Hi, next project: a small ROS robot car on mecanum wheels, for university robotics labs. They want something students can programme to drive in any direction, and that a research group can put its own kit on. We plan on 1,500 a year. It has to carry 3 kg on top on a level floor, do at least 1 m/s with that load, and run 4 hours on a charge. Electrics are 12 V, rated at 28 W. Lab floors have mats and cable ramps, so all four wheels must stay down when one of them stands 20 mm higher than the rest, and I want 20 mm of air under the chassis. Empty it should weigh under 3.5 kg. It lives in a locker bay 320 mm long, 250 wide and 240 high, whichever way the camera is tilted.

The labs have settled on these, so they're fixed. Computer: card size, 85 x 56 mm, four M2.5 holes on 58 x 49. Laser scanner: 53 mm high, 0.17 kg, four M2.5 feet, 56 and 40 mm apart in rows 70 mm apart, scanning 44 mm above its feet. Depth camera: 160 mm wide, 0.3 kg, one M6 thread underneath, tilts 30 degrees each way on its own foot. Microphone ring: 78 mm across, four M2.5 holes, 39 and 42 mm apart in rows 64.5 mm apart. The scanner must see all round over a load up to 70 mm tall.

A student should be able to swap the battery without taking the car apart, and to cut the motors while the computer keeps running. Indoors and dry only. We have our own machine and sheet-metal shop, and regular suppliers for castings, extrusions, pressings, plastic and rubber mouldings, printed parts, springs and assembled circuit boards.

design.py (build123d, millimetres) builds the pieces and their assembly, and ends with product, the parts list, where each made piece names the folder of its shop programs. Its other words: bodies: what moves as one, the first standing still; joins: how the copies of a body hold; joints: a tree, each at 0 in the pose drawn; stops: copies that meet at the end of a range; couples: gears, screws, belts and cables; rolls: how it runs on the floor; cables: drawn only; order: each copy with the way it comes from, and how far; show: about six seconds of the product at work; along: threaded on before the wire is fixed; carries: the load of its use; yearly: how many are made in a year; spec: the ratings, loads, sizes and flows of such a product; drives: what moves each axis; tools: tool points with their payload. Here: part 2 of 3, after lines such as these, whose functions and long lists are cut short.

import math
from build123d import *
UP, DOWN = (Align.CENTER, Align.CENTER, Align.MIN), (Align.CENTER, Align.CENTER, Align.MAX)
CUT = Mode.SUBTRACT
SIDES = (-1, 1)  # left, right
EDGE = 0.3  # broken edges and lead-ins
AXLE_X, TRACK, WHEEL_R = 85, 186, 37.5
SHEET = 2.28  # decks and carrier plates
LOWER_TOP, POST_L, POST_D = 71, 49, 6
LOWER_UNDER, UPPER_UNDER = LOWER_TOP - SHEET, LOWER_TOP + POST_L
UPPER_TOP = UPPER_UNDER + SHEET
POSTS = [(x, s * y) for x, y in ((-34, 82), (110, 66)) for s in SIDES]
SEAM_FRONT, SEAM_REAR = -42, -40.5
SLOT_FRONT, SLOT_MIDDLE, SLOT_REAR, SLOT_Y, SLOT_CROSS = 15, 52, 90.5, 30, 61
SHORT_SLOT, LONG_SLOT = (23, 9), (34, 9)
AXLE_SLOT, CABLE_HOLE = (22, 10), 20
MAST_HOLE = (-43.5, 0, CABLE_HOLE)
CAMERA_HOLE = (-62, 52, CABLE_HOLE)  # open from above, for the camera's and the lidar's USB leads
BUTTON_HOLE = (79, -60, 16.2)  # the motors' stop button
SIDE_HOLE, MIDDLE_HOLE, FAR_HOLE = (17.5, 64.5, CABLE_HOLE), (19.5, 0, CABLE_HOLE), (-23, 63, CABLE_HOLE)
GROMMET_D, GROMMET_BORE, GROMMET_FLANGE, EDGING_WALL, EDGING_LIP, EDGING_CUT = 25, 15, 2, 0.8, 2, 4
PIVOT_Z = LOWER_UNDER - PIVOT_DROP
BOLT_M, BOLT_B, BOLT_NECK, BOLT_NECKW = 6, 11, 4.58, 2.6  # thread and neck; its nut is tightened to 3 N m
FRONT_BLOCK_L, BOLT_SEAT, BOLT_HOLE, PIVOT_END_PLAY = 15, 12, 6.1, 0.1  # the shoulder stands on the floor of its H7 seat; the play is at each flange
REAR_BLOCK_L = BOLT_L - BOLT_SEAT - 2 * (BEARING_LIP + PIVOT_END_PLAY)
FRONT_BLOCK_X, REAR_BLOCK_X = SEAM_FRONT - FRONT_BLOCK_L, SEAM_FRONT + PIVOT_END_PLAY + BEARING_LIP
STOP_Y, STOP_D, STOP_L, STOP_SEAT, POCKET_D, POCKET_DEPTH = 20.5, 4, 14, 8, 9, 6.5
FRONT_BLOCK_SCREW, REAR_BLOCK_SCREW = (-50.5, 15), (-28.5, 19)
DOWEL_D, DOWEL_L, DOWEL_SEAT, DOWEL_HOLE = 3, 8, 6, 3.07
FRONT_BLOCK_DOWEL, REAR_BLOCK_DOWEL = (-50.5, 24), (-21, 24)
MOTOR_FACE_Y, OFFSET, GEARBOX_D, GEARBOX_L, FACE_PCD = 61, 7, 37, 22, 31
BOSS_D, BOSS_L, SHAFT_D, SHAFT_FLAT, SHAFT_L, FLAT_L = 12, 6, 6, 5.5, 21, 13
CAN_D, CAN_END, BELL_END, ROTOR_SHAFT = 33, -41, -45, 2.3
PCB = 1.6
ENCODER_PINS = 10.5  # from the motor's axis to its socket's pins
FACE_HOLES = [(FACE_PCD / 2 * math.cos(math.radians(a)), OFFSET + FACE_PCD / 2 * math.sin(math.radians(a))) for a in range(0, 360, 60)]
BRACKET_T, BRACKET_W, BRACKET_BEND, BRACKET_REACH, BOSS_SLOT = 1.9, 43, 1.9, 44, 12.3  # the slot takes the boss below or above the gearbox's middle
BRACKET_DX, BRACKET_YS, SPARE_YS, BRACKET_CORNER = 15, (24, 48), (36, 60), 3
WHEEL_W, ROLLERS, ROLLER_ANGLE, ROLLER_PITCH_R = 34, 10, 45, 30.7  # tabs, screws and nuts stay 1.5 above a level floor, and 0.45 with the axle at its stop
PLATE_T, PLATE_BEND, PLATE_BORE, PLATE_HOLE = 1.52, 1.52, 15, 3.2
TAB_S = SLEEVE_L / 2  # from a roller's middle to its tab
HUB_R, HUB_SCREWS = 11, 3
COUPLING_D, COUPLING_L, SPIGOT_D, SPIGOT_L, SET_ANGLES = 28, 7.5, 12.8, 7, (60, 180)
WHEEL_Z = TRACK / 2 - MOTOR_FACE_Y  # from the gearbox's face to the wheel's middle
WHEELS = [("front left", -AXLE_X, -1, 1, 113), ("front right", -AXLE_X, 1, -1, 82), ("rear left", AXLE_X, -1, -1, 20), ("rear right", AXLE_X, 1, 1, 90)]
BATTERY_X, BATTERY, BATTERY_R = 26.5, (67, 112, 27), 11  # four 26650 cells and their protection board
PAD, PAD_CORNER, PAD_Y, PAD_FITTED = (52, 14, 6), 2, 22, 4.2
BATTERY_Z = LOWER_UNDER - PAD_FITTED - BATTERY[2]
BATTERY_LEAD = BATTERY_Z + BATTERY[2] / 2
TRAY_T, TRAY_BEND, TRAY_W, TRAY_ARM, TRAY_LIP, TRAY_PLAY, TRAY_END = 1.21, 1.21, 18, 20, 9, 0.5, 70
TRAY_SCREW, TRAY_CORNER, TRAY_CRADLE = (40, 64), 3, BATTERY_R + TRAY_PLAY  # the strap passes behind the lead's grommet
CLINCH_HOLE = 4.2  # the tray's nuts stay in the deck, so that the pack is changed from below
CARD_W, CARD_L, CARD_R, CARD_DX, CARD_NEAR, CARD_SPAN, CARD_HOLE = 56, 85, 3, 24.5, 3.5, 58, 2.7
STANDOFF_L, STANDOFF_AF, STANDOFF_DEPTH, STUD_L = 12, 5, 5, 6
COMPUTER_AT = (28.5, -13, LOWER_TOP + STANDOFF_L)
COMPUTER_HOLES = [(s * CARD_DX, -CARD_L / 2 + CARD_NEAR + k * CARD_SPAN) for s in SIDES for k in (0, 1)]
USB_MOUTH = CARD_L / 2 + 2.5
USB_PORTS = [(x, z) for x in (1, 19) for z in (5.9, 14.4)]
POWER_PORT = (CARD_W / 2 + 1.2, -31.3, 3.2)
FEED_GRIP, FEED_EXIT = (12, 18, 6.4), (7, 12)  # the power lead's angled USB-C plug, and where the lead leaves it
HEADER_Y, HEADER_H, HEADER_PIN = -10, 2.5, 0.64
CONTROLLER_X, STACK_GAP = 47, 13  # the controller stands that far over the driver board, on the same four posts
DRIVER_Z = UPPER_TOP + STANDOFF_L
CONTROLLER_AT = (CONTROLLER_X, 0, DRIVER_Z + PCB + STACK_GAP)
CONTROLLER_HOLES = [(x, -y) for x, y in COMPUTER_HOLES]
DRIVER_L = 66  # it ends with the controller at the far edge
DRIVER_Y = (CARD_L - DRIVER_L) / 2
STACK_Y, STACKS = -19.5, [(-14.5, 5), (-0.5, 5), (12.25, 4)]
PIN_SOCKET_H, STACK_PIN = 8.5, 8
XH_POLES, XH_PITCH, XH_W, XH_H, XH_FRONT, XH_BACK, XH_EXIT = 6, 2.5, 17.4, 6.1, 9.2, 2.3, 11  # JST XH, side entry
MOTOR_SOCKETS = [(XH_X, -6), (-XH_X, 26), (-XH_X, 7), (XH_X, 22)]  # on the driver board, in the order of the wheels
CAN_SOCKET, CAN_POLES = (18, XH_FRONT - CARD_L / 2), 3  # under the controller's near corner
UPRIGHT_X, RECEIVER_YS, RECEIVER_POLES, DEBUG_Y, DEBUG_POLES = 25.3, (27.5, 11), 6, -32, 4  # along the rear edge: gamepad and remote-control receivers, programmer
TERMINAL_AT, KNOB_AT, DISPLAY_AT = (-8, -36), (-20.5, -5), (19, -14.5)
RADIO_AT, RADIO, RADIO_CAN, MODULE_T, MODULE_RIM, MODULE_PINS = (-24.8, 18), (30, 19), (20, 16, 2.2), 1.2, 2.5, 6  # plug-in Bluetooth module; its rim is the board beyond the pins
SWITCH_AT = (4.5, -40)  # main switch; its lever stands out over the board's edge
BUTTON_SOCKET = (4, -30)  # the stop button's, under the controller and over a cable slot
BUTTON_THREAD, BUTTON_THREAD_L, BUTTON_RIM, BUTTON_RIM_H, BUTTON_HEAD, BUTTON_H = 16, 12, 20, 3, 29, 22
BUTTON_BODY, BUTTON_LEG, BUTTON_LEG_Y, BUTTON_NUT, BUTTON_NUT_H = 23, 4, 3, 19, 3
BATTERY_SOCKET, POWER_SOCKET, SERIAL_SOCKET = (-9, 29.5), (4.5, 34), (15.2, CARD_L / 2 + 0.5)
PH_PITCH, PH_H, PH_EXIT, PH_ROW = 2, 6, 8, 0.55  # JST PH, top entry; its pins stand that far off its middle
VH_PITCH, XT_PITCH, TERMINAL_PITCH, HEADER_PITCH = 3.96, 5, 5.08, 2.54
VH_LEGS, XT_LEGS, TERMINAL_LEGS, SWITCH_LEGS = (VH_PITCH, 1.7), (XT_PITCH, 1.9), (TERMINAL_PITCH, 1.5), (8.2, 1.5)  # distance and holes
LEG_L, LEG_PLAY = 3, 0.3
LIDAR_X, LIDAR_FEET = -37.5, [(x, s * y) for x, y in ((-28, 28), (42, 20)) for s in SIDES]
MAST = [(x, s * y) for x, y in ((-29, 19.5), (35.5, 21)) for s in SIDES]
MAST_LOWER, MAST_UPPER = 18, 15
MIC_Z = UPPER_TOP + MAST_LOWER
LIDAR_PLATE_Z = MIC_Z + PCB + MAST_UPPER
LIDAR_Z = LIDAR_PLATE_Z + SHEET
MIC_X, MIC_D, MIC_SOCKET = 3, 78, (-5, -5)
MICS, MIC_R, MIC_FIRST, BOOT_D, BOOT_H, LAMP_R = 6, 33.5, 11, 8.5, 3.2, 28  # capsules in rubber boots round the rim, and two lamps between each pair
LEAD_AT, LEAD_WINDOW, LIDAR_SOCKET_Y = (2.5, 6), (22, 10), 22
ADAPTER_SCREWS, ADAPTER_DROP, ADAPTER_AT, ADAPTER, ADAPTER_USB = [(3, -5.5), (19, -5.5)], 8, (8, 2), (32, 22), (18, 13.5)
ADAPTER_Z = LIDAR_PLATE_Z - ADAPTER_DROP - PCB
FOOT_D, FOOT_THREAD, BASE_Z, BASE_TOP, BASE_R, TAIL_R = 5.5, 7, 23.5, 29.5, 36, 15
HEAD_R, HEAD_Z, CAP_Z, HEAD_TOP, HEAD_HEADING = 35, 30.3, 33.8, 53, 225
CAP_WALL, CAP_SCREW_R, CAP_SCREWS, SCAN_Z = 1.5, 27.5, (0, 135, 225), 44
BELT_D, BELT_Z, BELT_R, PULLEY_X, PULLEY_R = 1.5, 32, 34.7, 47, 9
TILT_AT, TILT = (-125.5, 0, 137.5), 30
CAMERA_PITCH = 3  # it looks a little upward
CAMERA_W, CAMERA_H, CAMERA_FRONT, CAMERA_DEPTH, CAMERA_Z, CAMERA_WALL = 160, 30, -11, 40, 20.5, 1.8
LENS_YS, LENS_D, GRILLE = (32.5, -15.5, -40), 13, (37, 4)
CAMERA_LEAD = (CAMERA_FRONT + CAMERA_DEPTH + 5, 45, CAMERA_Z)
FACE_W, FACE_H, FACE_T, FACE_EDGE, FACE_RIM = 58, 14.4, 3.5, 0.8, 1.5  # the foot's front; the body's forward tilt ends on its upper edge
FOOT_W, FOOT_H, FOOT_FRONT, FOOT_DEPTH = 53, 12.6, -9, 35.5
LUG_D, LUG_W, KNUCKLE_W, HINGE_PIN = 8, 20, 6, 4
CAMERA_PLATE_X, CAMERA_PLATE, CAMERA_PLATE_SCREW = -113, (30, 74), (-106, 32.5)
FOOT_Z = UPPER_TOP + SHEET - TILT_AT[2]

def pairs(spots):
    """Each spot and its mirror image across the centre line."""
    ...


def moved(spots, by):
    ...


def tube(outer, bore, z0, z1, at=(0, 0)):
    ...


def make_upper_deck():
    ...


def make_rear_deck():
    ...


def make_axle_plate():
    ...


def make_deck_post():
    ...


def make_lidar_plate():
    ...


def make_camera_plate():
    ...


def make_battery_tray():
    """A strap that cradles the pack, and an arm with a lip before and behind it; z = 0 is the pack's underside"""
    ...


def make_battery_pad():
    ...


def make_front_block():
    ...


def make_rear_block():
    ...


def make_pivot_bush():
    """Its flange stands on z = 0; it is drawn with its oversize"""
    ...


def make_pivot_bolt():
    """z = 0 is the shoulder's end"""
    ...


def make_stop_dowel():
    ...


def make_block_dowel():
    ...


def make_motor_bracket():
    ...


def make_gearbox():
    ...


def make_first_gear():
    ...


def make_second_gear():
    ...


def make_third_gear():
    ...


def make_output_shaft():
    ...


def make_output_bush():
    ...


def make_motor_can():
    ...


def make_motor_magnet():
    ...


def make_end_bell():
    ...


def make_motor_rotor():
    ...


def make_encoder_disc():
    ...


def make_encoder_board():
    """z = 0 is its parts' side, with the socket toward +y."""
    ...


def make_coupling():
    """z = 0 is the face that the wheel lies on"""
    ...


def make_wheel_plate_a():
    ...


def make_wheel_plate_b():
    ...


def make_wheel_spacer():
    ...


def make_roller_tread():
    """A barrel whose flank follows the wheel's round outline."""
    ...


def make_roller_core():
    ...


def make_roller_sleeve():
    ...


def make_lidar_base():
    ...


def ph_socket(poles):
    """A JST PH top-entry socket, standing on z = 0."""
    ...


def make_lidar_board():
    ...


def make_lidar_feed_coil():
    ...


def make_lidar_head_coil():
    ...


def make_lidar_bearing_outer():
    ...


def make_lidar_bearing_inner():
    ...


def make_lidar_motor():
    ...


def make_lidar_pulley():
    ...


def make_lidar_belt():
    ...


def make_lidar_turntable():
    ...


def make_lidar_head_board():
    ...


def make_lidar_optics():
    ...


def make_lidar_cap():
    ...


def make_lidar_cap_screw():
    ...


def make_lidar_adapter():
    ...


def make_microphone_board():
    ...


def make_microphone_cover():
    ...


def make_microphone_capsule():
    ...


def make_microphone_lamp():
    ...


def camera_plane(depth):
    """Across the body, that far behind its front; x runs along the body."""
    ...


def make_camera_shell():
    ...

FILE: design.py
def make_camera_front():
    with BuildPart() as front:
        with BuildSketch(camera_plane(0.6)):
            SlotOverall(CAMERA_W - 2 * CAMERA_WALL, CAMERA_H - 2 * CAMERA_WALL)
            with Locations([(y, 0) for y in LENS_YS]):
                Circle(LENS_D / 2, mode=CUT)
            with Locations(pairs([(21, 5)])):  # proximity sensor
                Circle(1.7, mode=CUT)
            with Locations((-60, 0), (60, 0)):  # microphones
                Circle(0.9, mode=CUT)
        extrude(amount=2.4)
    return front.part


def make_camera_window():
    with BuildPart() as window:
        with BuildSketch(camera_plane(1.8)):
            Circle(LENS_D / 2)
        extrude(amount=1.2)
    return window.part


def make_camera_grille():
    with BuildPart() as grille:
        Box(GRILLE[0], 1, GRILLE[1], align=(Align.CENTER, Align.MAX, Align.CENTER))
        with GridLocations(2, 1, 18, 1):
            Box(0.7, 0.6, GRILLE[1], mode=CUT)
    return grille.part


def make_camera_optics():
    with BuildPart() as optics:  # frame with projector, colour camera and infrared camera
        with BuildSketch(camera_plane(16)):
            Rectangle(CAMERA_W - CAMERA_H, CAMERA_H - 2 * CAMERA_WALL)
        extrude(amount=4)
        with BuildSketch(camera_plane(4)):
            with Locations([(y, 0) for y in LENS_YS]):
                Circle(LENS_D / 2 + 0.5)
        extrude(amount=12)
        with BuildSketch(camera_plane(20)):
            with GridLocations(110, 16, 2, 2):
                Circle(2.5)
        extrude(amount=6)
    return optics.part


def make_camera_board():
    with BuildPart() as board:
        with BuildSketch(camera_plane(26)):
            RectangleRounded(CAMERA_W - CAMERA_H - 6, 24, 2)
        extrude(amount=PCB)
        with BuildSketch(camera_plane(26 + PCB)):
            Rectangle(14, 14)
        extrude(amount=1.5)
    return board.part


def foot_plane(depth, high):
    """Across the foot, that far behind its front, about the middle of an outline of that height."""
    return Plane(origin=(FOOT_FRONT + depth, 0, FOOT_Z + high / 2), x_dir=(0, 1, 0), z_dir=(1, 0, 0))


def make_camera_foot_face():
    with BuildPart() as face:
        with BuildSketch(foot_plane(0, FACE_H)):
            SlotOverall(FACE_W, FACE_H)
        extrude(amount=FACE_T)
        fillet(face.edges().group_by(Axis.X)[0], FACE_EDGE)
        with BuildSketch(foot_plane(0, FACE_H)):  # sunk field within the rim
            SlotOverall(FACE_W - 2 * FACE_RIM, FACE_H - 2 * FACE_RIM)
        extrude(amount=EDGE, mode=CUT)
    return face.part


def make_camera_foot():
    floor = CAMERA_Z - CAMERA_H / 2  # from the tilt axis to the body's underside
    with BuildPart() as foot:
        with BuildSketch(foot_plane(FACE_T, FOOT_H)):
            SlotOverall(FOOT_W, FOOT_H)
        extrude(amount=FOOT_DEPTH - FACE_T)
        split(bisect_by=Plane.XY.rotated((0, TILT, 0)).offset(floor), keep=Keep.BOTTOM)  # slope that ends the backward tilt
        Cylinder(LUG_D / 2, LUG_W + 2 * KNUCKLE_W, rotation=(90, 0, 0))  # knuckles
        with BuildSketch(Plane.XZ):  # room for the lug
            Circle(LUG_D / 2 + 0.3)
            Rectangle(LUG_D + 2, LUG_D / 2 + 1)
        extrude(amount=LUG_W / 2, both=True, mode=CUT)
        Cylinder(HINGE_PIN / 2, LUG_W + 2 * KNUCKLE_W, rotation=(90, 0, 0))
        with Locations((CAMERA_PLATE_X - TILT_AT[0], 0, FOOT_Z)):
            Cylinder(3, 7.5, align=UP, mode=CUT)  # M6
    return foot.part


# ---------------------------------------------------------------- boards, battery, sockets and plugs

def card(holes, length=CARD_L, middle=0):
    with BuildPart(mode=Mode.PRIVATE) as board:
        with BuildSketch():
            with Locations((0, middle)):
                RectangleRounded(CARD_W, length, CARD_R)
            with Locations(holes):
                Circle(CARD_HOLE / 2, mode=CUT)
        extrude(amount=PCB)
    return board.part


def legs(pitch, hole):
    """Two solder legs below z = 0."""
    return [Pos(s * pitch / 2, 0) * Cylinder((hole - LEG_PLAY) / 2, LEG_L, align=DOWN, mode=Mode.PRIVATE) for s in SIDES]


def make_controller_board():
    with BuildPart() as board:
        add(card(CONTROLLER_HOLES))
        for at, (pitch, hole) in ((BATTERY_SOCKET, XT_LEGS), (POWER_SOCKET, VH_LEGS), (TERMINAL_AT, TERMINAL_LEGS), (SWITCH_AT, SWITCH_LEGS)):
            with Locations(moved([(s * pitch / 2, 0) for s in SIDES], at)):
                Hole(hole / 2)
    return board.part


def make_driver_board():
    with BuildPart() as board:
        add(card(CONTROLLER_HOLES, DRIVER_L, DRIVER_Y))
    return board.part


def make_computer_board():
    with BuildPart() as board:
        add(card(COMPUTER_HOLES))
        with Locations((-4.5, -13, PCB), (-4.5, 3, PCB)):  # processor and memory
            Box(15, 14, 2, align=UP)
    return board.part


def make_computer_heat_sink():
    with BuildPart() as sink:
        with Locations((-1, -9, PCB + 2)):
            Box(36, 48, 9, align=UP)
            with Locations((0, 0, 2)):
                with GridLocations(4.3, 1, 8, 1):
                    Box(2.7, 48, 7, align=UP, mode=CUT)
    return sink.part


def make_computer_header():
    with BuildPart() as header:
        with Locations((-CARD_DX, HEADER_Y, PCB)):
            Box(2 * HEADER_PITCH, 20 * HEADER_PITCH, HEADER_H, align=UP)
            with GridLocations(HEADER_PITCH, HEADER_PITCH, 2, 20):
                Box(HEADER_PIN, HEADER_PIN, 8.5, align=UP)
    return header.part


def make_computer_usb_stack():
    """Two USB-A sockets, their mouths on y = 0."""
    with BuildPart() as stack:
        with Locations((0, 0, PCB)):
            Box(14.5, 17.5, 16, align=(Align.CENTER, Align.MAX, Align.MIN))
        with Locations([(0, 0, z) for _, z in USB_PORTS[:2]]):
            Box(12, 18, 4.5, mode=CUT)
    return stack.part


def make_computer_network_socket():
    with BuildPart() as socket:  # RJ45
        with Locations((0, 0, PCB)):
            Box(16, 21, 13.5, align=(Align.CENTER, Align.MAX, Align.MIN))
        with Locations((0, 0, PCB + 7)):
            Box(11.8, 28, 8.5, mode=CUT)
    return socket.part


def make_computer_power_socket():
    with BuildPart() as socket:  # USB-C, its mouth on x = 0
        with BuildSketch(Plane.YZ):
            Rectangle(9, 3.2)
        extrude(amount=-7.4)
        with BuildSketch(Plane.YZ):
            SlotOverall(8.3, 2.4)
        extrude(amount=-6.5, mode=CUT)
    return socket.part


def make_computer_display_socket():
    with BuildPart() as socket:
        with Locations((0, -CARD_L / 2 + 4, PCB)):
            Box(22, 4, 5.5, align=UP)
            with Locations((0, 0, 2)):
                Box(17, 0.6, 4, align=UP, mode=CUT)
    return socket.part


def make_memory_card():
    with BuildPart() as holder:  # microSD in its holder
        with Locations((0, -CARD_L / 2 + 5.5)):
            Box(12, 15, 1.4, align=DOWN)
    return holder.part


def make_battery():
    with BuildPart() as pack:
        Box(*BATTERY, align=UP)
        fillet(pack.edges().filter_by(Axis.X), BATTERY_R)
        fillet(pack.edges().group_by(Axis.X)[0] + pack.edges().group_by(Axis.X)[-1], 1.5)
    return pack.part


def xh_socket(poles):
    """A JST XH side-entry socket, its mouth toward +y."""
    width = XH_W - (XH_POLES - poles) * XH_PITCH
    with BuildPart() as socket:
        with Locations((0, -XH_BACK)):
            Box(width, XH_FRONT + XH_BACK, XH_H, align=(Align.CENTER, Align.MIN, Align.MIN))
        with Locations((0, XH_FRONT, XH_H / 2)):
            Box(width - 1.8, 6, 4.1, align=(Align.CENTER, Align.MAX, Align.CENTER), mode=CUT)
        with Locations([(s * (width / 2 - 3.7), XH_FRONT, XH_H) for s in SIDES]):  # keyways
            Box(1.4, 6, 2, align=(Align.CENTER, Align.MAX, Align.MAX), mode=CUT)
    return socket.part


def make_motor_socket():
    return xh_socket(XH_POLES)


def make_can_socket():
    return xh_socket(CAN_POLES)


def upright_socket(poles):
    """An open JST PH socket, with its pins and the key's gap in its long wall."""
    with BuildPart() as socket:
        Box((poles - 1) * PH_PITCH + 3.9, 4.5, PH_H, align=UP)
        with Locations((0, 0, PH_H)):
            Box((poles - 1) * PH_PITCH + 2.9, 3.5, 4.5, align=DOWN, mode=CUT)
            Box((poles - 1) * PH_PITCH - 1, 4.5, 3.5, align=(Align.CENTER, Align.MIN, Align.MAX), mode=CUT)
        with Locations((0, PH_ROW)):
            with GridLocations(PH_PITCH, 1, poles, 1):
                Box(0.5, 0.5, PH_H - 1, align=UP)
    return socket.part


def make_receiver_socket():
    return upright_socket(RECEIVER_POLES)


def make_debug_socket():
    return upright_socket(DEBUG_POLES)


def pin_socket(columns, rows):
    """A female header of 2.54 pitch, standing on z = 0."""
    with BuildPart() as socket:
        Box(columns * HEADER_PITCH, rows * HEADER_PITCH, PIN_SOCKET_H, align=UP)
        with Locations((0, 0, PIN_SOCKET_H)):
            with GridLocations(HEADER_PITCH, HEADER_PITCH, columns, rows):
                Box(HEADER_PIN, HEADER_PIN, 6.5, align=DOWN, mode=CUT)
    return socket.part


def stack_header(columns):
    """A double-row pin header that hangs under z = 0."""
    with BuildPart() as header:
        Box(columns * HEADER_PITCH, 2 * HEADER_PITCH, HEADER_H, align=DOWN)
        with GridLocations(HEADER_PITCH, HEADER_PITCH, columns, 2):
            Box(HEADER_PIN, HEADER_PIN, HEADER_H + STACK_PIN, align=DOWN)
    return header.part


def make_long_stack_socket():
    return pin_socket(STACKS[0][1], 2)


def make_short_stack_socket():
    return pin_socket(STACKS[-1][1], 2)


def make_long_stack_header():
    return stack_header(STACKS[0][1])


def make_short_stack_header():
    return stack_header(STACKS[-1][1])


def make_motor_plug():
    with BuildPart() as plug:
        with Locations((0, XH_FRONT, XH_H / 2)):
            Box(15.6, 6, 4.1, align=(Align.CENTER, Align.MAX, Align.CENTER))
            Box(XH_W - 0.4, XH_EXIT - XH_FRONT, 4.6, align=(Align.CENTER, Align.MIN, Align.CENTER))
        with Locations([(s * 5, XH_FRONT, XH_H - 0.3) for s in SIDES]):  # keys
            Box(1.2, 5, 1, align=(Align.CENTER, Align.MAX, Align.MAX))
    return plug.part


def ph_plug(poles):
    with BuildPart() as plug:
        with Locations((0, 0, PH_H)):
            Box((poles + 1) * PH_PITCH - 0.2, 3.2, 4.5, align=DOWN)
            Box((poles + 1) * PH_PITCH + 1.6, 4, PH_EXIT - PH_H, align=UP)
    return plug.part


def make_lidar_plug():
    return ph_plug(7)


def make_microphone_plug():
    return ph_plug(4)


def make_stop_socket():
    return ph_socket(2)


def make_stop_plug():
    return ph_plug(2)


def make_terminal_block():
    with BuildPart() as block:
        with BuildSketch(Plane.YZ):
            Polygon((-4, 0), (3.6, 0), (3.6, 6.4), (3.2, 10), (-2.6, 10), (-4, 6.4), align=None)
        extrude(amount=TERMINAL_PITCH, both=True)
        with GridLocations(TERMINAL_PITCH, 1, 2, 1):
            with Locations((0, -4, 1.2)):
                Box(3.6, 6, 4.4, align=(Align.CENTER, Align.MIN, Align.MIN), mode=CUT)
            with Locations((0, 0, 10)):
                Hole(1.9, 5)
        add(legs(*TERMINAL_LEGS))
    return block.part


def make_terminal_clamp():
    with BuildPart() as clamp:
        with Locations((0, -0.6, 1.2)):
            Box(3.6, 5.2, 4.4, align=UP)
        with Locations((0, -1.5, 2)):
            Box(2.4, 5, 2.6, align=UP, mode=CUT)
        with Locations((0, 0, 5.6)):
            Cylinder(1.8, 3.4, align=UP)
        with Locations((0, 0, 9)):
            Box(4, 0.6, 1.6, mode=CUT)
    return clamp.part


def make_slide_switch():
    with BuildPart() as switch:
        Box(8.6, 4.4, 4.4, align=UP)
        with Locations((1, -2.2, 2.2)):  # lever
            Box(2, 4, 1.5, align=(Align.CENTER, Align.MAX, Align.CENTER))
        add(legs(*SWITCH_LEGS))
    return switch.part


def make_stop_button():
    """The fixed part of the motors' stop button; its rim stands on z = 0."""
    with BuildPart() as button:
        Cylinder(BUTTON_RIM / 2, BUTTON_RIM_H, align=UP)
        Cylinder(BUTTON_THREAD / 2, BUTTON_THREAD_L, align=DOWN)
        Cylinder(BUTTON_THREAD / 2 - 0.8, BUTTON_BODY, align=DOWN)
        with Locations([(0, s * BUTTON_LEG_Y, -BUTTON_BODY) for s in SIDES]):
            Box(2.8, 0.5, BUTTON_LEG, align=DOWN)
    return button.part


def make_stop_head():
    with BuildPart() as head:
        with Locations((0, 0, BUTTON_RIM_H)):
            Cylinder(7, 7, align=UP)
        with Locations((0, 0, BUTTON_RIM_H + 7)):
            Cylinder(BUTTON_HEAD / 2, BUTTON_H - BUTTON_RIM_H - 7, align=UP)
        fillet(head.edges().group_by(Axis.Z)[-1], 3)
    return head.part


def make_stop_nut():
    with BuildPart() as nut:
        with BuildSketch():
            RegularPolygon(BUTTON_NUT / 2, 6, major_radius=False)
            Circle(BUTTON_THREAD / 2, mode=CUT)
        extrude(amount=BUTTON_NUT_H)
    return nut.part


def make_selector_knob():
    with BuildPart() as knob:
        Box(9.5, 9.5, 4.8, align=UP)
        with BuildSketch(Plane.XY.offset(4.8)):
            Circle(5.5)
            with PolarLocations(5.7, 14):
                Circle(0.7, mode=CUT)
        extrude(amount=6)
    return knob.part


def make_display_socket():
    return pin_socket(1, MODULE_PINS)


def make_radio_socket():
    return pin_socket(1, MODULE_PINS)


def module_board(length, width):
    """A plug-in module on its socket; it reaches from its row of pins toward -x."""
    with BuildPart() as board:
        with Locations((MODULE_RIM, 0, PIN_SOCKET_H)):
            Box(length, width, MODULE_T, align=(Align.MAX, Align.CENTER, Align.MIN))
        with Locations((0, 0, PIN_SOCKET_H)):
            with GridLocations(1, HEADER_PITCH, 1, MODULE_PINS):
                Box(HEADER_PIN, HEADER_PIN, 5, align=DOWN)
    return board.part


def make_display_board():
    return module_board(34, 18)


def make_display_glass():
    with BuildPart() as glass:
        with Locations((-1, 0, PIN_SOCKET_H + MODULE_T)):
            Box(30, 16.5, 1.4, align=(Align.MAX, Align.CENTER, Align.MIN))
    return glass.part


def make_radio_board():
    return module_board(*RADIO)


def make_radio_shield():
    with BuildPart() as can:
        with Locations((-MODULE_RIM, 0, PIN_SOCKET_H + MODULE_T)):
            Box(*RADIO_CAN, align=(Align.MAX, Align.CENTER, Align.MIN))
        fillet(can.edges().group_by(Axis.Z)[-1], EDGE)
    return can.part


def make_battery_socket():
    with BuildPart() as socket:  # XT30, its mouth toward +y
        with Locations((0, -1.5)):
            Box(10.2, 14.5, 5.2, align=(Align.CENTER, Align.MIN, Align.MIN))
        with Locations((0, 13, 2.6)):
            Box(8.8, 12, 3.8, mode=CUT)
        add(legs(*XT_LEGS))
    return socket.part


def make_battery_plug():
    with BuildPart() as plug:
        with Locations((0, 13, 2.6)):
            Box(8.8, 12, 3.8)
            Box(10.2, 8, 5.2, align=(Align.CENTER, Align.MIN, Align.CENTER))
    return plug.part


def make_power_socket():
    with BuildPart() as socket:  # JST VH, its posts toward +y
        with Locations((0, -1)):
            Box(7.9, 5, 6, align=(Align.CENTER, Align.MIN, Align.MIN))
        with Locations([(s * VH_PITCH / 2, 4, 3.5) for s in SIDES]):
            Box(1.14, 8, 1.14, align=(Align.CENTER, Align.MIN, Align.CENTER))
        add(legs(*VH_LEGS))
    return socket.part


def make_power_plug():
    with BuildPart() as plug:
        with Locations((0, 4, 3.5)):
            Box(7.9, 13, 6.4, align=(Align.CENTER, Align.MIN, Align.CENTER))
        with Locations([(s * VH_PITCH / 2, 4, 3.5) for s in SIDES]):
            Box(1.14, 8, 1.14, align=(Align.CENTER, Align.MIN, Align.CENTER), mode=CUT)
    return plug.part


def make_serial_socket():
    with BuildPart(mode=Mode.PRIVATE) as socket:  # micro-USB B, its mouth on y = 0
        Box(7.6, 5.5, 2.6, align=(Align.CENTER, Align.MAX, Align.MIN))
        with Locations((0, 0, 1.3)):
            Box(6.9, 9, 1.85, mode=CUT)
    return socket.part


def usb_plug(shell, grip):
    """A moulded plug that enters toward -y; shell and grip are width, height, length."""
    with BuildPart() as plug:
        with BuildSketch(Plane.XZ):
            Rectangle(*shell[:2])
        extrude(amount=shell[2])
        with BuildSketch(Plane.XZ):
            RectangleRounded(*grip[:2], 2)
        extrude(amount=4 - grip[2])
        with BuildSketch(Plane.XZ):
            Circle(2.7)
        extrude(amount=-grip[2])
    return plug.part


def make_usb_plug():
    return usb_plug((12, 4.5, 9), (15, 8, 24))  # USB-A


def make_micro_usb_plug():
    return usb_plug((6.9, 1.85, 4.5), (10, 6.5, 18))  # micro-USB B


def make_computer_plug():
    with BuildPart() as plug:  # USB-C, angled; it enters toward -x and its lead leaves toward +y
        with Locations((0, FEED_EXIT[1])):
            Box(*FEED_GRIP, align=(Align.MIN, Align.MAX, Align.CENTER))
        fillet(plug.edges().filter_by(Axis.Y), 1.5)
        with BuildSketch(Plane.YZ):
            SlotOverall(8.3, 2.4)
        extrude(amount=-6.5)
    return plug.part


# ---------------------------------------------------------------- standard parts: a screw's head stands on z = 0

def shank(d, length):
    with BuildPart(mode=Mode.PRIVATE) as rod:
        Cylinder(d / 2, length, align=DOWN)
        chamfer(rod.edges().group_by(Axis.Z)[0], 0.12 * d)
    return rod.part


def hex_socket(af, top, depth):
    with BuildSketch(Plane.XY.offset(top), mode=Mode.PRIVATE) as key:
        RegularPolygon(af / 2, 6, major_radius=False)
    return Solid.extrude(key.sketch.face(), (0, 0, -depth))


def cap_screw(d, length):
    head, af = {2: (3.8, 1.5), 3: (5.5, 2.5), 4: (7, 3)}[d]  # ISO 4762
    with BuildPart() as screw:
        Cylinder(head / 2, d, align=UP)
        chamfer(screw.edges().group_by(Axis.Z)[-1], 0.09 * d)
        add(shank(d, length))
        add(hex_socket(af, d, 0.55 * d), mode=CUT)
    return screw.part


def domed_head(d, high, rim, flat):
    with BuildPart(mode=Mode.PRIVATE) as head:
        with BuildSketch(Plane.XZ):
            with BuildLine():
                Polyline((flat / 2, high), (0, high), (0, 0), (d / 2, 0), (d / 2, rim))
                RadiusArc((d / 2, rim), (flat / 2, high), -0.5 * d)
            make_face()
        revolve(axis=Axis.Z)
    return head.part


def button_screw(d, length):
    head, high, af = {2.5: (4.7, 1.4, 1.5), 3: (5.7, 1.65, 2), 6: (10.5, 3.3, 4)}[d]  # ISO 7380
    with BuildPart() as screw:
        add(domed_head(head, high, 0.15 * high, 1.25 * af))
        add(shank(d, length))
        add(hex_socket(af, high, 0.6 * high), mode=CUT)
    return screw.part


def pan_screw(d, length):
    head, high = {2: (4, 1.6), 3: (5.6, 2.4)}[d]  # ISO 7045
    with BuildPart() as screw:
        add(domed_head(head, high, 0.45 * high, 0.57 * head))
        add(shank(d, length))
        with Locations((0, 0, high), Location((0, 0, high), (0, 0, 90))):
            Box(0.52 * head, 0.13 * head, 0.55 * high, align=DOWN, mode=CUT)
    return screw.part


def lock_nut(d):
    af, body, high = {2: (4, 1.6, 2.2), 3: (5.5, 2.4, 4), 6: (10, 5.2, 7)}[d]  # ISO 10511
    with BuildPart() as nut:
        with BuildSketch():
            RegularPolygon(af / 2, 6, major_radius=False, rotation=30)
        extrude(amount=body)
        with Locations((0, 0, body)):
            Cone(0.47 * af, 0.4 * af, high - body, align=UP)
        Hole(d / 2)
    return nut.part


def standoff(length, stud=False):
    """M2.5, tapped at both ends or with a stud below."""
    with BuildPart() as post:
        with BuildSketch():
            RegularPolygon(STANDOFF_AF / 2, 6, major_radius=False, rotation=30)
        extrude(amount=length)
        with Locations((0, 0, length)):
            Cylinder(1.25, STANDOFF_DEPTH if stud else length, align=DOWN, mode=CUT)
        if stud:
            add(shank(2.5, STUD_L))
    return post.part


def make_wheel_screw():
    return cap_screw(3, 40)


def make_roller_screw():
    return cap_screw(2, 40)


def make_block_screw():
    return cap_screw(4, 10)


def make_motor_screw():
    return button_screw(3, 5)  # a countersunk M3 head would leave a knife edge in the bracket's sheet


def make_camera_screw():
    return button_screw(6, 12)


def make_bracket_screw():
    return button_screw(3, 6)


def make_deck_screw():
    return pan_screw(3, 8)


def make_plate_screw():
    return pan_screw(3, 10)


def make_board_screw():
    return button_screw(2.5, 6)


def make_lidar_screw():
    return button_screw(2.5, 8)


def make_adapter_screw():
    return button_screw(2.5, 5)


def make_set_screw():
    with BuildPart() as screw:  # ISO 4026
        add(shank(4, 10))
        add(hex_socket(2, 0, 3.9), mode=CUT)
    return screw.part


def make_roller_nut():
    return lock_nut(2)


def make_plate_nut():
    return lock_nut(3)


def make_pivot_nut():
    return lock_nut(BOLT_M)


def make_tray_nut():
    with BuildPart() as nut:  # self-clinching, M3
        add(tube(6.3, 3, 0, 1.5))
        add(tube(CLINCH_HOLE, 3, -0.9, 0))
    return nut.part


def make_camera_washer():
    return tube(12, 6.4, 0, 1.6)  # ISO 7089


def make_board_post():
    return standoff(STANDOFF_L)


def make_controller_post():
    return standoff(STACK_GAP, stud=True)


def make_lower_mast_post():
    return standoff(MAST_LOWER, stud=True)


def make_upper_mast_post():
    return standoff(MAST_UPPER)


def make_adapter_post():
    return standoff(ADAPTER_DROP)


def make_grommet():
    with BuildPart() as ring:  # as it sits in a deck whose underside is z = 0
        add(tube(GROMMET_D, GROMMET_BORE, -GROMMET_FLANGE, SHEET + GROMMET_FLANGE))
        fillet(ring.edges().filter_by(GeomType.CIRCLE), 0.4 * GROMMET_FLANGE)
        add(tube(GROMMET_D, CABLE_HOLE, 0, SHEET), mode=CUT)
    return ring.part


def edging(length, width):
    """A channel pushed over the rim of a slot or hole"""
    with BuildPart() as strip:
        for outside, z, high in ((EDGING_LIP, -EDGING_WALL, EDGING_WALL), (0, 0, SHEET), (EDGING_LIP, SHEET, EDGING_WALL)):
            with BuildSketch(Plane.XY.offset(z)):
                for grow, mode in ((2 * outside, Mode.ADD), (-2 * EDGING_WALL, CUT)):
                    if length > width:
                        SlotOverall(length + grow, width + grow, mode=mode)
                    else:
                        Circle((width + grow) / 2, mode=mode)
            extrude(amount=high)
    return strip.part


def make_round_edging():
    return edging(CABLE_HOLE, CABLE_HOLE)


def make_long_edging():
    return edging(*LONG_SLOT)


def make_short_edging():
    return edging(*SHORT_SLOT)


def make_open_edging():
    with BuildPart() as strip:  # it ends short of the controller's post
        add(edging(*SHORT_SLOT))
        split(bisect_by=Plane.YZ.offset(EDGING_CUT), keep=Keep.BOTTOM)
    return strip.part


# ---------------------------------------------------------------- places

OVER, ACROSS = Rot(180, 0, 0), Rot(0, 0, 90)


def on(spots, z, turn=Location()):
    return [Pos(x, y, z) * turn for x, y in spots]


def copies(piece, places):
    return [piece.moved(place) for place in places]


DRIVES = [Pos(x, side * MOTOR_FACE_Y, WHEEL_R) * Rot(0, 0, 90 + 90 * side) * Rot(90, 0, 0) for _, x, side, _, _ in WHEELS]
HUBS = [drive * Pos(0, 0, WHEEL_Z) * Rot(0, 0, w[4]) for drive, w in zip(DRIVES, WHEELS)]
COUPLINGS = [hub * Pos(0, 0, -WHEEL_W / 2) for hub in HUBS]
ENCODERS = [drive * Pos(0, OFFSET, BELL_END - PCB) * Rot(0, 0, -90 * w[2]) * OVER for drive, w in zip(DRIVES, WHEELS)]
ENCODER_SOCKETS = [encoder * Pos(0, ENCODER_PINS, 0) for encoder in ENCODERS]
ROLLER_PLACES = [hub * Rot(0, 0, k * 360 / ROLLERS) * Pos(ROLLER_PITCH_R, 0, 0) * Rot(-w[3] * ROLLER_ANGLE, 0, 0) for hub, w in zip(HUBS, WHEELS) for k in range(ROLLERS)]
SET_SCREWS = [coupling * Rot(0, 0, angle) * Pos(seat + 10, 0, -COUPLING_L / 2) * Rot(0, 90, 0) for coupling in COUPLINGS for angle, seat in zip(SET_ANGLES, (SHAFT_FLAT - SHAFT_D / 2, SHAFT_D / 2))]
PIVOT = Location(Plane(origin=(0, 0, PIVOT_Z), x_dir=(0, 1, 0), z_dir=(1, 0, 0)))
BEARINGS = [PIVOT * Pos(0, 0, REAR_BLOCK_X) * OVER, PIVOT * Pos(0, 0, REAR_BLOCK_X + REAR_BLOCK_L)]
COMPUTER, CONTROLLER, LIDAR, CAMERA = Pos(COMPUTER_AT), Pos(CONTROLLER_AT), Pos(LIDAR_X, 0, LIDAR_Z), Pos(TILT_AT) * Rot(0, CAMERA_PITCH, 0)
HEAD = LIDAR * Rot(0, 0, HEAD_HEADING)
COMPUTER_SPOTS, CONTROLLER_SPOTS = moved(COMPUTER_HOLES, COMPUTER_AT), moved(CONTROLLER_HOLES, CONTROLLER_AT)
MAST_SPOTS, FOOT_SPOTS, ADAPTER_SPOTS = (moved(spots, (LIDAR_X, 0)) for spots in (MAST, LIDAR_FEET, ADAPTER_SCREWS))
ON_BOARD = CONTROLLER * Pos(0, 0, PCB)
DRIVER, RADIO_PLACE = Pos(CONTROLLER_X, 0, DRIVER_Z), ON_BOARD * Pos(RADIO_AT) * Rot(0, 0, 180)
BOARD_SOCKETS = [DRIVER * Pos(x, y, PCB) * Rot(0, 0, -math.copysign(90, x)) for x, y in MOTOR_SOCKETS]
STACK_SOCKETS, STACK_HEADERS = ([board * Pos(x, STACK_Y) for x, _ in STACKS] for board in (DRIVER * Pos(0, 0, PCB), CONTROLLER))
ON_MIC_BOARD = Pos(LIDAR_X + MIC_X, 0, MIC_Z + PCB)
USB_PLUGS = [COMPUTER * Pos(x, USB_MOUTH, z) for x, z in USB_PORTS]
MICRO_PLUGS = [ON_BOARD * Pos(*SERIAL_SOCKET, 1.3), Pos(LIDAR_X, 0, ADAPTER_Z + PCB) * Pos(*ADAPTER_USB, 1.3)]
LIDAR_PLUGS = [LIDAR * Pos(LEAD_AT[0], LIDAR_SOCKET_Y, BASE_Z - PCB) * OVER, Pos(LIDAR_X, 0, ADAPTER_Z + PCB) * Pos(LEAD_AT)]

FEED_PLUG = COMPUTER * Pos(POWER_PORT)
MIC_PLUG = Pos(LIDAR_X, 0, MIC_Z) * Pos(MIC_SOCKET) * OVER
BUTTON, STOP_PLUG = Pos(*BUTTON_HOLE[:2], UPPER_TOP), CONTROLLER * Pos(BUTTON_SOCKET) * OVER

if __name__ == "__main__":
    assembly = Compound(children=[
        Pos(0, 0, LOWER_UNDER) * make_rear_deck(),  # Rear deck-1
        Pos(0, 0, LOWER_UNDER) * make_axle_plate(),  # Axle plate-1
        Pos(0, 0, UPPER_UNDER) * make_upper_deck(),  # Upper deck-1
        *copies(make_deck_post(), on(POSTS, LOWER_TOP)),  # Deck post
        *copies(make_deck_screw(), on(POSTS, LOWER_UNDER, OVER) + on(POSTS, UPPER_TOP)),  # Deck screw
        PIVOT * Pos(0, 0, FRONT_BLOCK_X) * make_front_block(),  # Front block-1
        PIVOT * Pos(0, 0, REAR_BLOCK_X) * make_rear_block(),  # Rear block-1
        *copies(make_block_screw(), on(pairs([FRONT_BLOCK_SCREW, REAR_BLOCK_SCREW]), LOWER_TOP)),  # Block screw
        *copies(make_block_dowel(), on(pairs([FRONT_BLOCK_DOWEL, REAR_BLOCK_DOWEL]), LOWER_UNDER - DOWEL_SEAT)),  # Block dowel
        *copies(make_pivot_bush(), BEARINGS),  # Pivot bush
        PIVOT * Pos(0, 0, SEAM_FRONT - BOLT_SEAT) * make_pivot_bolt(),  # Pivot bolt-1
        PIVOT * Pos(0, 0, FRONT_BLOCK_X) * OVER * make_pivot_nut(),  # Pivot nut-1
        *copies(make_stop_dowel(), [PIVOT * Pos(s * STOP_Y, 0, SEAM_FRONT - STOP_SEAT) for s in SIDES]),  # Stop dowel
        *copies(make_motor_bracket(), DRIVES),  # Motor bracket
        *copies(make_bracket_screw(), on([(x + s * BRACKET_DX, side * y) for _, x, side, _, _ in WHEELS for s in SIDES for y in BRACKET_YS], LOWER_TOP)
                + on(pairs([TRAY_SCREW]), LOWER_UNDER - TRAY_T, OVER)),  # Bracket screw
        *copies(make_motor_screw(), [drive * place for drive in DRIVES for place in on(FACE_HOLES, BRACKET_T)]),  # Motor screw
        *copies(make_gearbox(), DRIVES),  # Gearbox
        *copies(make_output_bush(), DRIVES),  # Output bush
        *copies(make_output_shaft(), [drive * Rot(0, 0, w[4] + SET_ANGLES[0]) for drive, w in zip(DRIVES, WHEELS)]),  # Output shaft
        *copies(make_first_gear(), DRIVES),  # First gear
        *copies(make_second_gear(), DRIVES),  # Second gear
        *copies(make_third_gear(), DRIVES),  # Third gear
        *copies(make_motor_can(), DRIVES),  # Motor can
        *copies(make_motor_magnet(), [drive * Pos(0, OFFSET) * Rot(0, 0, a) for drive in DRIVES for a in (25, 205)]),  # Motor magnet
        *copies(make_end_bell(), DRIVES),  # End bell
        *copies(make_motor_rotor(), DRIVES),  # Motor rotor
        *copies(make_encoder_disc(), DRIVES),  # Encoder disc
        *copies(make_encoder_board(), ENCODERS),  # Encoder board
        *copies(make_motor_socket(), ENCODER_SOCKETS),  # Encoder socket
        *copies(make_coupling(), COUPLINGS),  # Coupling
        *copies(make_set_screw(), SET_SCREWS),  # Set screw
        *copies(make_wheel_plate_a(), [hub * turn for hub, w in zip(HUBS, WHEELS) if w[3] > 0 for turn in (OVER, Location())]),  # Wheel plate A
        *copies(make_wheel_plate_b(), [hub * turn for hub, w in zip(HUBS, WHEELS) if w[3] < 0 for turn in (OVER, Location())]),  # Wheel plate B
        *copies(make_wheel_spacer(), HUBS),  # Wheel spacer
        *copies(make_wheel_screw(), [hub * Rot(0, 0, k * 360 / HUB_SCREWS) * Pos(HUB_R, 0, WHEEL_W / 2) for hub in HUBS for k in range(HUB_SCREWS)]),  # Wheel screw
        *copies(make_roller_tread(), ROLLER_PLACES),  # Roller tread
        *copies(make_roller_core(), ROLLER_PLACES),  # Roller core
        *copies(make_roller_sleeve(), ROLLER_PLACES),  # Roller sleeve
        *copies(make_roller_screw(), [roller * Pos(0, 0, TAB_S + PLATE_T) for roller in ROLLER_PLACES]),  # Roller screw
        *copies(make_roller_nut(), [roller * OVER * Pos(0, 0, TAB_S + PLATE_T) for roller in ROLLER_PLACES]),  # Roller nut
        Pos(BATTERY_X, 0, BATTERY_Z) * make_battery(),  # Battery-1
        Pos(BATTERY_X, 0, BATTERY_Z) * make_battery_tray(),  # Battery tray-1
        *copies(make_battery_pad(), on(pairs([(BATTERY_X, PAD_Y)]), LOWER_UNDER - PAD[2])),  # Battery pad
        *copies(make_tray_nut(), on(pairs([TRAY_SCREW]), LOWER_TOP)),  # Tray nut
        Pos(*SIDE_HOLE[:2], LOWER_UNDER) * make_grommet(),  # Grommet-1
        *copies(make_round_edging(), on([FAR_HOLE[:2]], LOWER_UNDER) + on([MAST_HOLE[:2], CAMERA_HOLE[:2]], UPPER_UNDER)),  # Round edging
        *copies(make_long_edging(), [Pos(SLOT_MIDDLE, SLOT_Y, UPPER_UNDER), Pos(SLOT_CROSS, 0, UPPER_UNDER) * ACROSS, Pos(SLOT_MIDDLE, -SLOT_Y, UPPER_UNDER)]),  # Long edging
        *copies(make_short_edging(), [Pos(AXLE_X, 0, LOWER_UNDER) * ACROSS, Pos(SLOT_REAR, SLOT_Y, UPPER_UNDER) * ACROSS]),  # Short edging
        Pos(SLOT_FRONT, SLOT_Y, UPPER_UNDER) * ACROSS * make_open_edging(),  # Open edging-1
        *copies(make_board_post(), on(COMPUTER_SPOTS, LOWER_TOP) + on(CONTROLLER_SPOTS, UPPER_TOP)),  # Board post
        *copies(make_board_screw(), on(COMPUTER_SPOTS, LOWER_UNDER, OVER) + on(COMPUTER_SPOTS, COMPUTER_AT[2] + PCB) + on(CONTROLLER_SPOTS, UPPER_UNDER, OVER)
                + on(CONTROLLER_SPOTS, CONTROLLER_AT[2] + PCB) + on(MAST_SPOTS, UPPER_UNDER, OVER) + on(MAST_SPOTS, LIDAR_Z) + on(ADAPTER_SPOTS, LIDAR_Z)),  # Board screw
        COMPUTER * make_computer_board(),  # Computer board-1
        COMPUTER * make_computer_heat_sink(),  # Computer heat sink-1
        COMPUTER * make_computer_header(),  # Computer header-1
        *copies(make_computer_usb_stack(), [COMPUTER * Pos(x, USB_MOUTH) for x, _ in USB_PORTS[::2]]),  # Computer USB stack
        COMPUTER * Pos(-17.75, USB_MOUTH) * make_computer_network_socket(),  # Computer network socket-1
        COMPUTER * Pos(POWER_PORT) * make_computer_power_socket(),  # Computer power socket-1
        COMPUTER * make_computer_display_socket(),  # Computer display socket-1
        COMPUTER * make_memory_card(),  # Memory card-1
        DRIVER * make_driver_board(),  # Driver board-1
        *copies(make_motor_socket(), BOARD_SOCKETS),  # Motor socket
        *copies(make_long_stack_socket(), STACK_SOCKETS[:-1]),  # Long stack socket
        STACK_SOCKETS[-1] * make_short_stack_socket(),  # Short stack socket-1
        *copies(make_controller_post(), on(CONTROLLER_SPOTS, DRIVER_Z + PCB)),  # Controller post
        CONTROLLER * make_controller_board(),  # Controller board-1
        *copies(make_long_stack_header(), STACK_HEADERS[:-1]),  # Long stack header
        STACK_HEADERS[-1] * make_short_stack_header(),  # Short stack header-1
        CONTROLLER * Pos(CAN_SOCKET) * OVER * make_can_socket(),  # CAN socket-1
        *copies(make_receiver_socket(), [ON_BOARD * Pos(UPRIGHT_X, y) * ACROSS for y in RECEIVER_YS]),  # Receiver socket
        ON_BOARD * Pos(UPRIGHT_X, DEBUG_Y) * ACROSS * make_debug_socket(),  # Debug socket-1
        RADIO_PLACE * make_radio_socket(),  # Radio socket-1
        RADIO_PLACE * make_radio_board(),  # Radio board-1
        RADIO_PLACE * make_radio_shield(),  # Radio shield-1
        ON_BOARD * Pos(TERMINAL_AT) * make_terminal_block(),  # Terminal block-1
        *copies(make_terminal_clamp(), [ON_BOARD * Pos(TERMINAL_AT) * Pos(s * TERMINAL_PITCH / 2, 0) for s in SIDES]),  # Terminal clamp
        ON_BOARD * Pos(SWITCH_AT) * make_slide_switch(),  # Main switch-1
        BUTTON * make_stop_button(),  # Stop button-1
        BUTTON * make_stop_head(),  # Stop head-1
        Pos(*BUTTON_HOLE[:2], UPPER_UNDER) * OVER * make_stop_nut(),  # Stop nut-1
        STOP_PLUG * make_stop_socket(),  # Stop socket-1
        ON_BOARD * Pos(KNOB_AT) * make_selector_knob(),  # Selector knob-1
        ON_BOARD * Pos(DISPLAY_AT) * make_display_socket(),  # Display socket-1
        ON_BOARD * Pos(DISPLAY_AT) * make_display_board(),  # Display board-1
        ON_BOARD * Pos(DISPLAY_AT) * make_display_glass(),  # Display glass-1
        ON_BOARD * Pos(BATTERY_SOCKET) * make_battery_socket(),  # Battery socket-1
        ON_BOARD * Pos(POWER_SOCKET) * make_power_socket(),  # Power socket-1
        ON_BOARD * Pos(SERIAL_SOCKET) * make_serial_socket(),  # Serial socket-1
        *copies(make_lower_mast_post(), on(MAST_SPOTS, MIC_Z, OVER)),  # Lower mast post
        Pos(LIDAR_X, 0, MIC_Z) * make_microphone_board(),  # Microphone board-1
        ON_MIC_BOARD * make_microphone_cover(),  # Microphone cover-1
        *copies(make_microphone_capsule(), [ON_MIC_BOARD * place for place in PolarLocations(MIC_R, MICS, MIC_FIRST)]),  # Microphone capsule
        *copies(make_microphone_lamp(), [ON_MIC_BOARD * place for place in PolarLocations(LAMP_R, 2 * MICS, MIC_FIRST + 90 / MICS)]),  # Microphone lamp
        *copies(make_upper_mast_post(), on(MAST_SPOTS, MIC_Z + PCB)),  # Upper mast post
        Pos(LIDAR_X, 0, LIDAR_PLATE_Z) * make_lidar_plate(),  # Lidar plate-1
        *copies(make_adapter_post(), on(ADAPTER_SPOTS, ADAPTER_Z + PCB)),  # Adapter post
        Pos(LIDAR_X, 0, ADAPTER_Z) * make_lidar_adapter(),  # Lidar adapter-1
        *copies(make_adapter_screw(), on(ADAPTER_SPOTS, ADAPTER_Z, OVER)),  # Adapter screw
        *copies(make_lidar_screw(), on(FOOT_SPOTS, LIDAR_PLATE_Z, OVER)),  # Lidar screw
        LIDAR * make_lidar_base(),  # Lidar base-1
        LIDAR * make_lidar_board(),  # Lidar board-1
        LIDAR * make_lidar_feed_coil(),  # Lidar feed coil-1
        LIDAR * make_lidar_bearing_outer(),  # Lidar bearing outer-1
        LIDAR * Pos(PULLEY_X, 0) * make_lidar_motor(),  # Lidar motor-1
        LIDAR * Pos(PULLEY_X, 0) * make_lidar_pulley(),  # Lidar pulley-1
        LIDAR * Pos(0, 0, BELT_Z) * make_lidar_belt(),  # Lidar belt-1
        HEAD * make_lidar_bearing_inner(),  # Lidar bearing inner-1
        HEAD * make_lidar_head_coil(),  # Lidar head coil-1
        HEAD * make_lidar_turntable(),  # Lidar turntable-1
        HEAD * make_lidar_head_board(),  # Lidar head board-1
        HEAD * make_lidar_optics(),  # Lidar optics-1
        HEAD * make_lidar_cap(),  # Lidar cap-1
        *copies(make_lidar_cap_screw(), [HEAD * Rot(0, 0, a) * Pos(CAP_SCREW_R, 0, HEAD_TOP - 6) for a in CAP_SCREWS]),  # Lidar cap screw
        Pos(CAMERA_PLATE_X, 0, UPPER_TOP) * make_camera_plate(),  # Camera plate-1
        *copies(make_plate_screw(), on(pairs([CAMERA_PLATE_SCREW]), UPPER_TOP + SHEET)),  # Plate screw
        *copies(make_plate_nut(), on(pairs([CAMERA_PLATE_SCREW]), UPPER_UNDER, OVER)),  # Plate nut
        Pos(CAMERA_PLATE_X, 0, UPPER_UNDER) * OVER * make_camera_washer(),  # Camera washer-1
        Pos(CAMERA_PLATE_X, 0, UPPER_UNDER - 1.6) * OVER * make_camera_screw(),  # Camera screw-1
        Pos(TILT_AT) * make_camera_foot(),  # Camera foot-1
        Pos(TILT_AT) * make_camera_foot_face(),  # Camera foot face-1
        CAMERA * make_camera_shell(),  # Camera shell-1
        CAMERA * make_camera_front(),  # Camera front-1
        *copies(make_camera_window(), [CAMERA * Pos(0, y) for y in LENS_YS]),  # Camera window
        *copies(make_camera_grille(), [CAMERA * Pos(CAMERA_FRONT + CAMERA_DEPTH / 2, s * CAMERA_W / 2, CAMERA_Z) * Rot(0, 0, 90 - 90 * s) for s in SIDES]),  # Camera grille
        CAMERA * make_camera_optics(),  # Camera optics-1
        CAMERA * make_camera_board(),  # Camera board-1
        *copies(make_motor_plug(), ENCODER_SOCKETS + BOARD_SOCKETS),  # Motor plug
        *copies(make_usb_plug(), USB_PLUGS),  # USB plug
        *copies(make_micro_usb_plug(), MICRO_PLUGS),  # Micro USB plug
        *copies(make_lidar_plug(), LIDAR_PLUGS),  # Lidar plug
        MIC_PLUG * make_microphone_plug(),  # Microphone plug-1
        ON_BOARD * Pos(BATTERY_SOCKET) * make_battery_plug(),  # Battery plug-1
        ON_BOARD * Pos(POWER_SOCKET) * make_power_plug(),  # Power plug-1
        STOP_PLUG * make_stop_plug(),  # Stop plug-1
        FEED_PLUG * make_computer_plug(),  # Computer plug-1
    ])

# ---------------------------------------------------------------- cables

def through(corners, radius, first="frame"):
    """A lead's way along straight runs with round bends; its first end may lie on another body."""
    runs = [(b - a).normalized() for a, b in zip(corners, corners[1:])]
    way = [(corners[0], runs[0])]
    for corner, before, after in zip(corners[1:], runs, runs[1:]):
        reach = radius * math.tan(math.radians(before.get_angle(after)) / 2)
        if (corner - before * reach - way[-1][0]).dot(before) > 1:
            way.append((corner - before * reach, before))
        way.append((corner + after * reach, after))
    if (corners[-1] - way[-1][0]).length < 1:
        way.pop()
    way.append((corners[-1], runs[-1]))
    return [["frame" if k else first, [round(v, 2) for v in point], [round(v, 3) for v in run]] for k, (point, run) in enumerate(way)]


def lead(name, d, finish, corners, first="frame"):
    return {"name": name, "d": d, "finish": finish, "through": through([Vector(c) for c in corners], 3.4 * d, first)}


def ribbon(name, finishes, d, pitch, corners, first="frame"):
    """Wires side by side, fanned out to the plugs' pitch at both ends; each corner gives the way across."""
    points = [Vector(point) for point, _ in corners]
    runs = [(b - a).normalized() for a, b in zip(points, points[1:])]
    across = []
    for k, (_, way) in enumerate(corners):
        along = (runs[max(k - 1, 0)] + runs[min(k, len(runs) - 1)]).normalized()
        across.append((Vector(way) - along * Vector(way).dot(along)).normalized() * (1.1 * d if 0 < k < len(runs) else pitch))
    return [lead(f"{name} {n + 1}", d, finish, [p + a * (n - (len(finishes) - 1) / 2) for p, a in zip(points, across)], first) for n, finish in enumerate(finishes)]


def spot(place, *point):
    return (place * Pos(*point)).position


X, Y, Z = Vector(1, 0, 0), Vector(0, 1, 0), Vector(0, 0, 1)
MOTOR_ENDS = [spot(place, 0, XH_EXIT, XH_H / 2) for place in ENCODER_SOCKETS]
BOARD_ENDS = [spot(place, 0, XH_EXIT, XH_H / 2) for place in BOARD_SOCKETS]
UNDER_COMPUTER, UNDER_DRIVER = LOWER_TOP + STANDOFF_L / 2, DRIVER_Z - 4
RIBBON_WAYS = [  # each is turned so that pin 1 of the motor meets pin 1 of the board; under the decks
    [((-50, -11, 42), -Z), ((-38, 8, 38), -Z), ((FAR_HOLE[0] + 1, 40, 42), -X), ((FAR_HOLE[0], FAR_HOLE[1] - 3, 46), -X), ((FAR_HOLE[0], FAR_HOLE[1] - 3, UNDER_COMPUTER), -X), ((-18, 42, UNDER_COMPUTER), -X - Y),
     ((72, -17, UNDER_COMPUTER), -Y), ((80, -25, 98), -Y), ((SLOT_REAR + 1, -SLOT_Y, 112), -Y), ((SLOT_REAR, -SLOT_Y - 1, 127), X / 2 - Y), ((87, -SLOT_Y + 2, 142), X), (BOARD_ENDS[0] + X * 11, X + Y)],
    [((-54, 12, 43), Z), ((-46, 30, 34), Z), ((-30, 56, 34), -X), ((FAR_HOLE[0], FAR_HOLE[1] + 3, 56), -X), ((FAR_HOLE[0], FAR_HOLE[1] + 3, 109), -X - Y), ((SLOT_FRONT - 1, SLOT_Y - 1, 109), -Y), ((SLOT_FRONT - 1, SLOT_Y - 3, 126), -Y), (BOARD_ENDS[1] - X * 8, -Y)],
    [(MOTOR_ENDS[2] + X * 11, X - Z), ((117, -6, 61), -Y), ((AXLE_X, -5, 61), -Y), ((AXLE_X, -5, 100), -Y), ((SLOT_CROSS, 0, 111), -Y), ((SLOT_CROSS, 2, 129), -Y), ((BOARD_ENDS[2].X - 7, 7, 129), -Y), (BOARD_ENDS[2] - X * 7, -Y)],
    [(MOTOR_ENDS[3] + X * 11, X - Z), ((117, 6, 61), -Y), ((AXLE_X, 5, 61), -Y), ((AXLE_X, 5, 80), -Y), ((SLOT_REAR, SLOT_Y - 3, 112), -Y), ((SLOT_REAR, SLOT_Y - 4, 127), -Y), (BOARD_ENDS[3] + X * 11, -Y)]]
RIBBON_COLOURS = ["#3c4fa5 plastic"] * 2 + ["#8f9bd6 plastic"] + ["#3c4fa5 plastic"] * 3
USB_ENDS, MICRO_ENDS = [spot(place, 0, 24, 0) for place in USB_PLUGS], [spot(place, 0, 18, 0) for place in MICRO_PLUGS]
LIDAR_ENDS, MIC_END, CAMERA_END = [spot(place, 0, 0, PH_EXIT) for place in LIDAR_PLUGS], spot(MIC_PLUG, 0, 0, PH_EXIT), spot(CAMERA, *CAMERA_LEAD)
POLES = ((-1, "minus", "black rubber"), (1, "plus", "#c0281e plastic"))

# Rails
#   Pack, 12 to 16.8 V, 15 A: battery lead (2 x 1.5 mm2) > XT30 > fuse F1, 15 A > main switch (SW1 turns Q1 on) > VBAT. All loads at their peak take 14.7 A.
#   The pack is charged in its tray, from a 16.8 V charger on its XT30 plug.
#   +12V, 1 A, for added kit: VBAT > a second TPS54560 > blue terminal block.
#   The STM32 reads VBAT and VM. It holds the motors to 12 V by pulse width, limits starts and braking to 1 m/s2, and after a stop waits for a new command.
#   VM, 12 to 16.8 V, 3 A peak a motor: F1 > stop button (SW2, normally closed, in series with SW1, turns Q2 and Q3 on, with a soft start of 2 A) > five pins of the first stack header, 3 A each
#     > driver board: four MOSFET bridges, each with a gate driver and a resettable fuse > wires 1 and 6 of each ribbon (AWG 22) > motor.
#     The fuse holds 1.1 A (0.36 A at the rated torque) and trips within seconds of a stall. The third stack header brings the bridges' eight inputs down.
#   +5V, 5 A: VBAT > TPS54560, which runs down to 6.4 V > resettable fuse F2, 3.5 A > VH socket > power lead (AWG 20) > the computer's USB-C inlet (3 A);
#     its USB ports feed camera, microphone board and lidar adapter (1.1 A in all). Both receiver sockets carry +5V and ground on the same pins.
#   +3V3, 0.25 A: +5V > AMS1117 > STM32, inertial sensor, USB serial, CAN, display, Bluetooth module, and the encoders on wires 2 and 5;
#     their phases return on wires 3 and 4 and by the second stack header.
#   The lidar adapter feeds the lidar's motor and feed coil, and reads its scan, by the seven-wire lead. The serial cable joins controller and computer.
#   Running time: the pack's 75 Wh last 5.4 h at the mean draw of 14 W (computer and sensors 10 W, cruising 4 W); the rated 28 W is with all four motors at their rated torque.
CABLES = [wire for (name, x, *_), start, way, end in zip(WHEELS, MOTOR_ENDS, RIBBON_WAYS, BOARD_ENDS)
          for wire in ribbon(f"{name} motor wire", RIBBON_COLOURS, 1.3, XH_PITCH, [(start, way[0][1]), *way, (end, way[-1][1])], "front axle" if x < 0 else "frame")]
CABLES += ribbon("lidar wire", ["black rubber"] * 7, 0.8, PH_PITCH, [(LIDAR_ENDS[0], X), (LIDAR_ENDS[0] - Z * 7, X), (LIDAR_ENDS[1] + Z * 7, X), (LIDAR_ENDS[1], X)])
for s, pole, colour in POLES:
    end, x = spot(ON_BOARD * Pos(BATTERY_SOCKET), -s * XT_PITCH / 2, 21, 2.6), SIDE_HOLE[0] - s * 1.5
    CABLES.append(lead(f"battery {pole}", 2.4, colour, [(x, BATTERY[1] / 2, BATTERY_LEAD), (x, SIDE_HOLE[1] - 0.5, BATTERY_LEAD), (x, SIDE_HOLE[1] - 0.5, 110), (41 - s * 1.5, SLOT_Y, 110), (41 - s * 1.5, SLOT_Y, UNDER_DRIVER), (end.X, 64, UNDER_DRIVER), (end.X, 64, end.Z), end]))
    start, end = spot(ON_BOARD * Pos(POWER_SOCKET), -s * VH_PITCH / 2, 17, 3.5), spot(FEED_PLUG, FEED_EXIT[0] - s, FEED_EXIT[1], 0)
    CABLES.append(lead(f"computer {pole}", 1.8, colour, [start, start + Y * 8, (SLOT_MIDDLE - s, 59, UNDER_DRIVER), (SLOT_MIDDLE - s, SLOT_Y, UNDER_DRIVER), (SLOT_MIDDLE - s, SLOT_Y, 110), (end.X - 4, 18, 101), (end.X, 4, end.Z), end]))
for n, s in enumerate(SIDES, 1):
    start, y = spot(STOP_PLUG, s * PH_PITCH / 2, 0, PH_EXIT), BUTTON_HOLE[1] + s * BUTTON_LEG_Y
    CABLES.append(lead(f"stop wire {n}", 1.3, "black rubber", [start, (start.X, start.Y, 100), (62 + s, y, 100), (62 + s, y, 86), (BUTTON_HOLE[0], y, 86), (BUTTON_HOLE[0], y, UPPER_TOP - BUTTON_BODY - BUTTON_LEG)]))
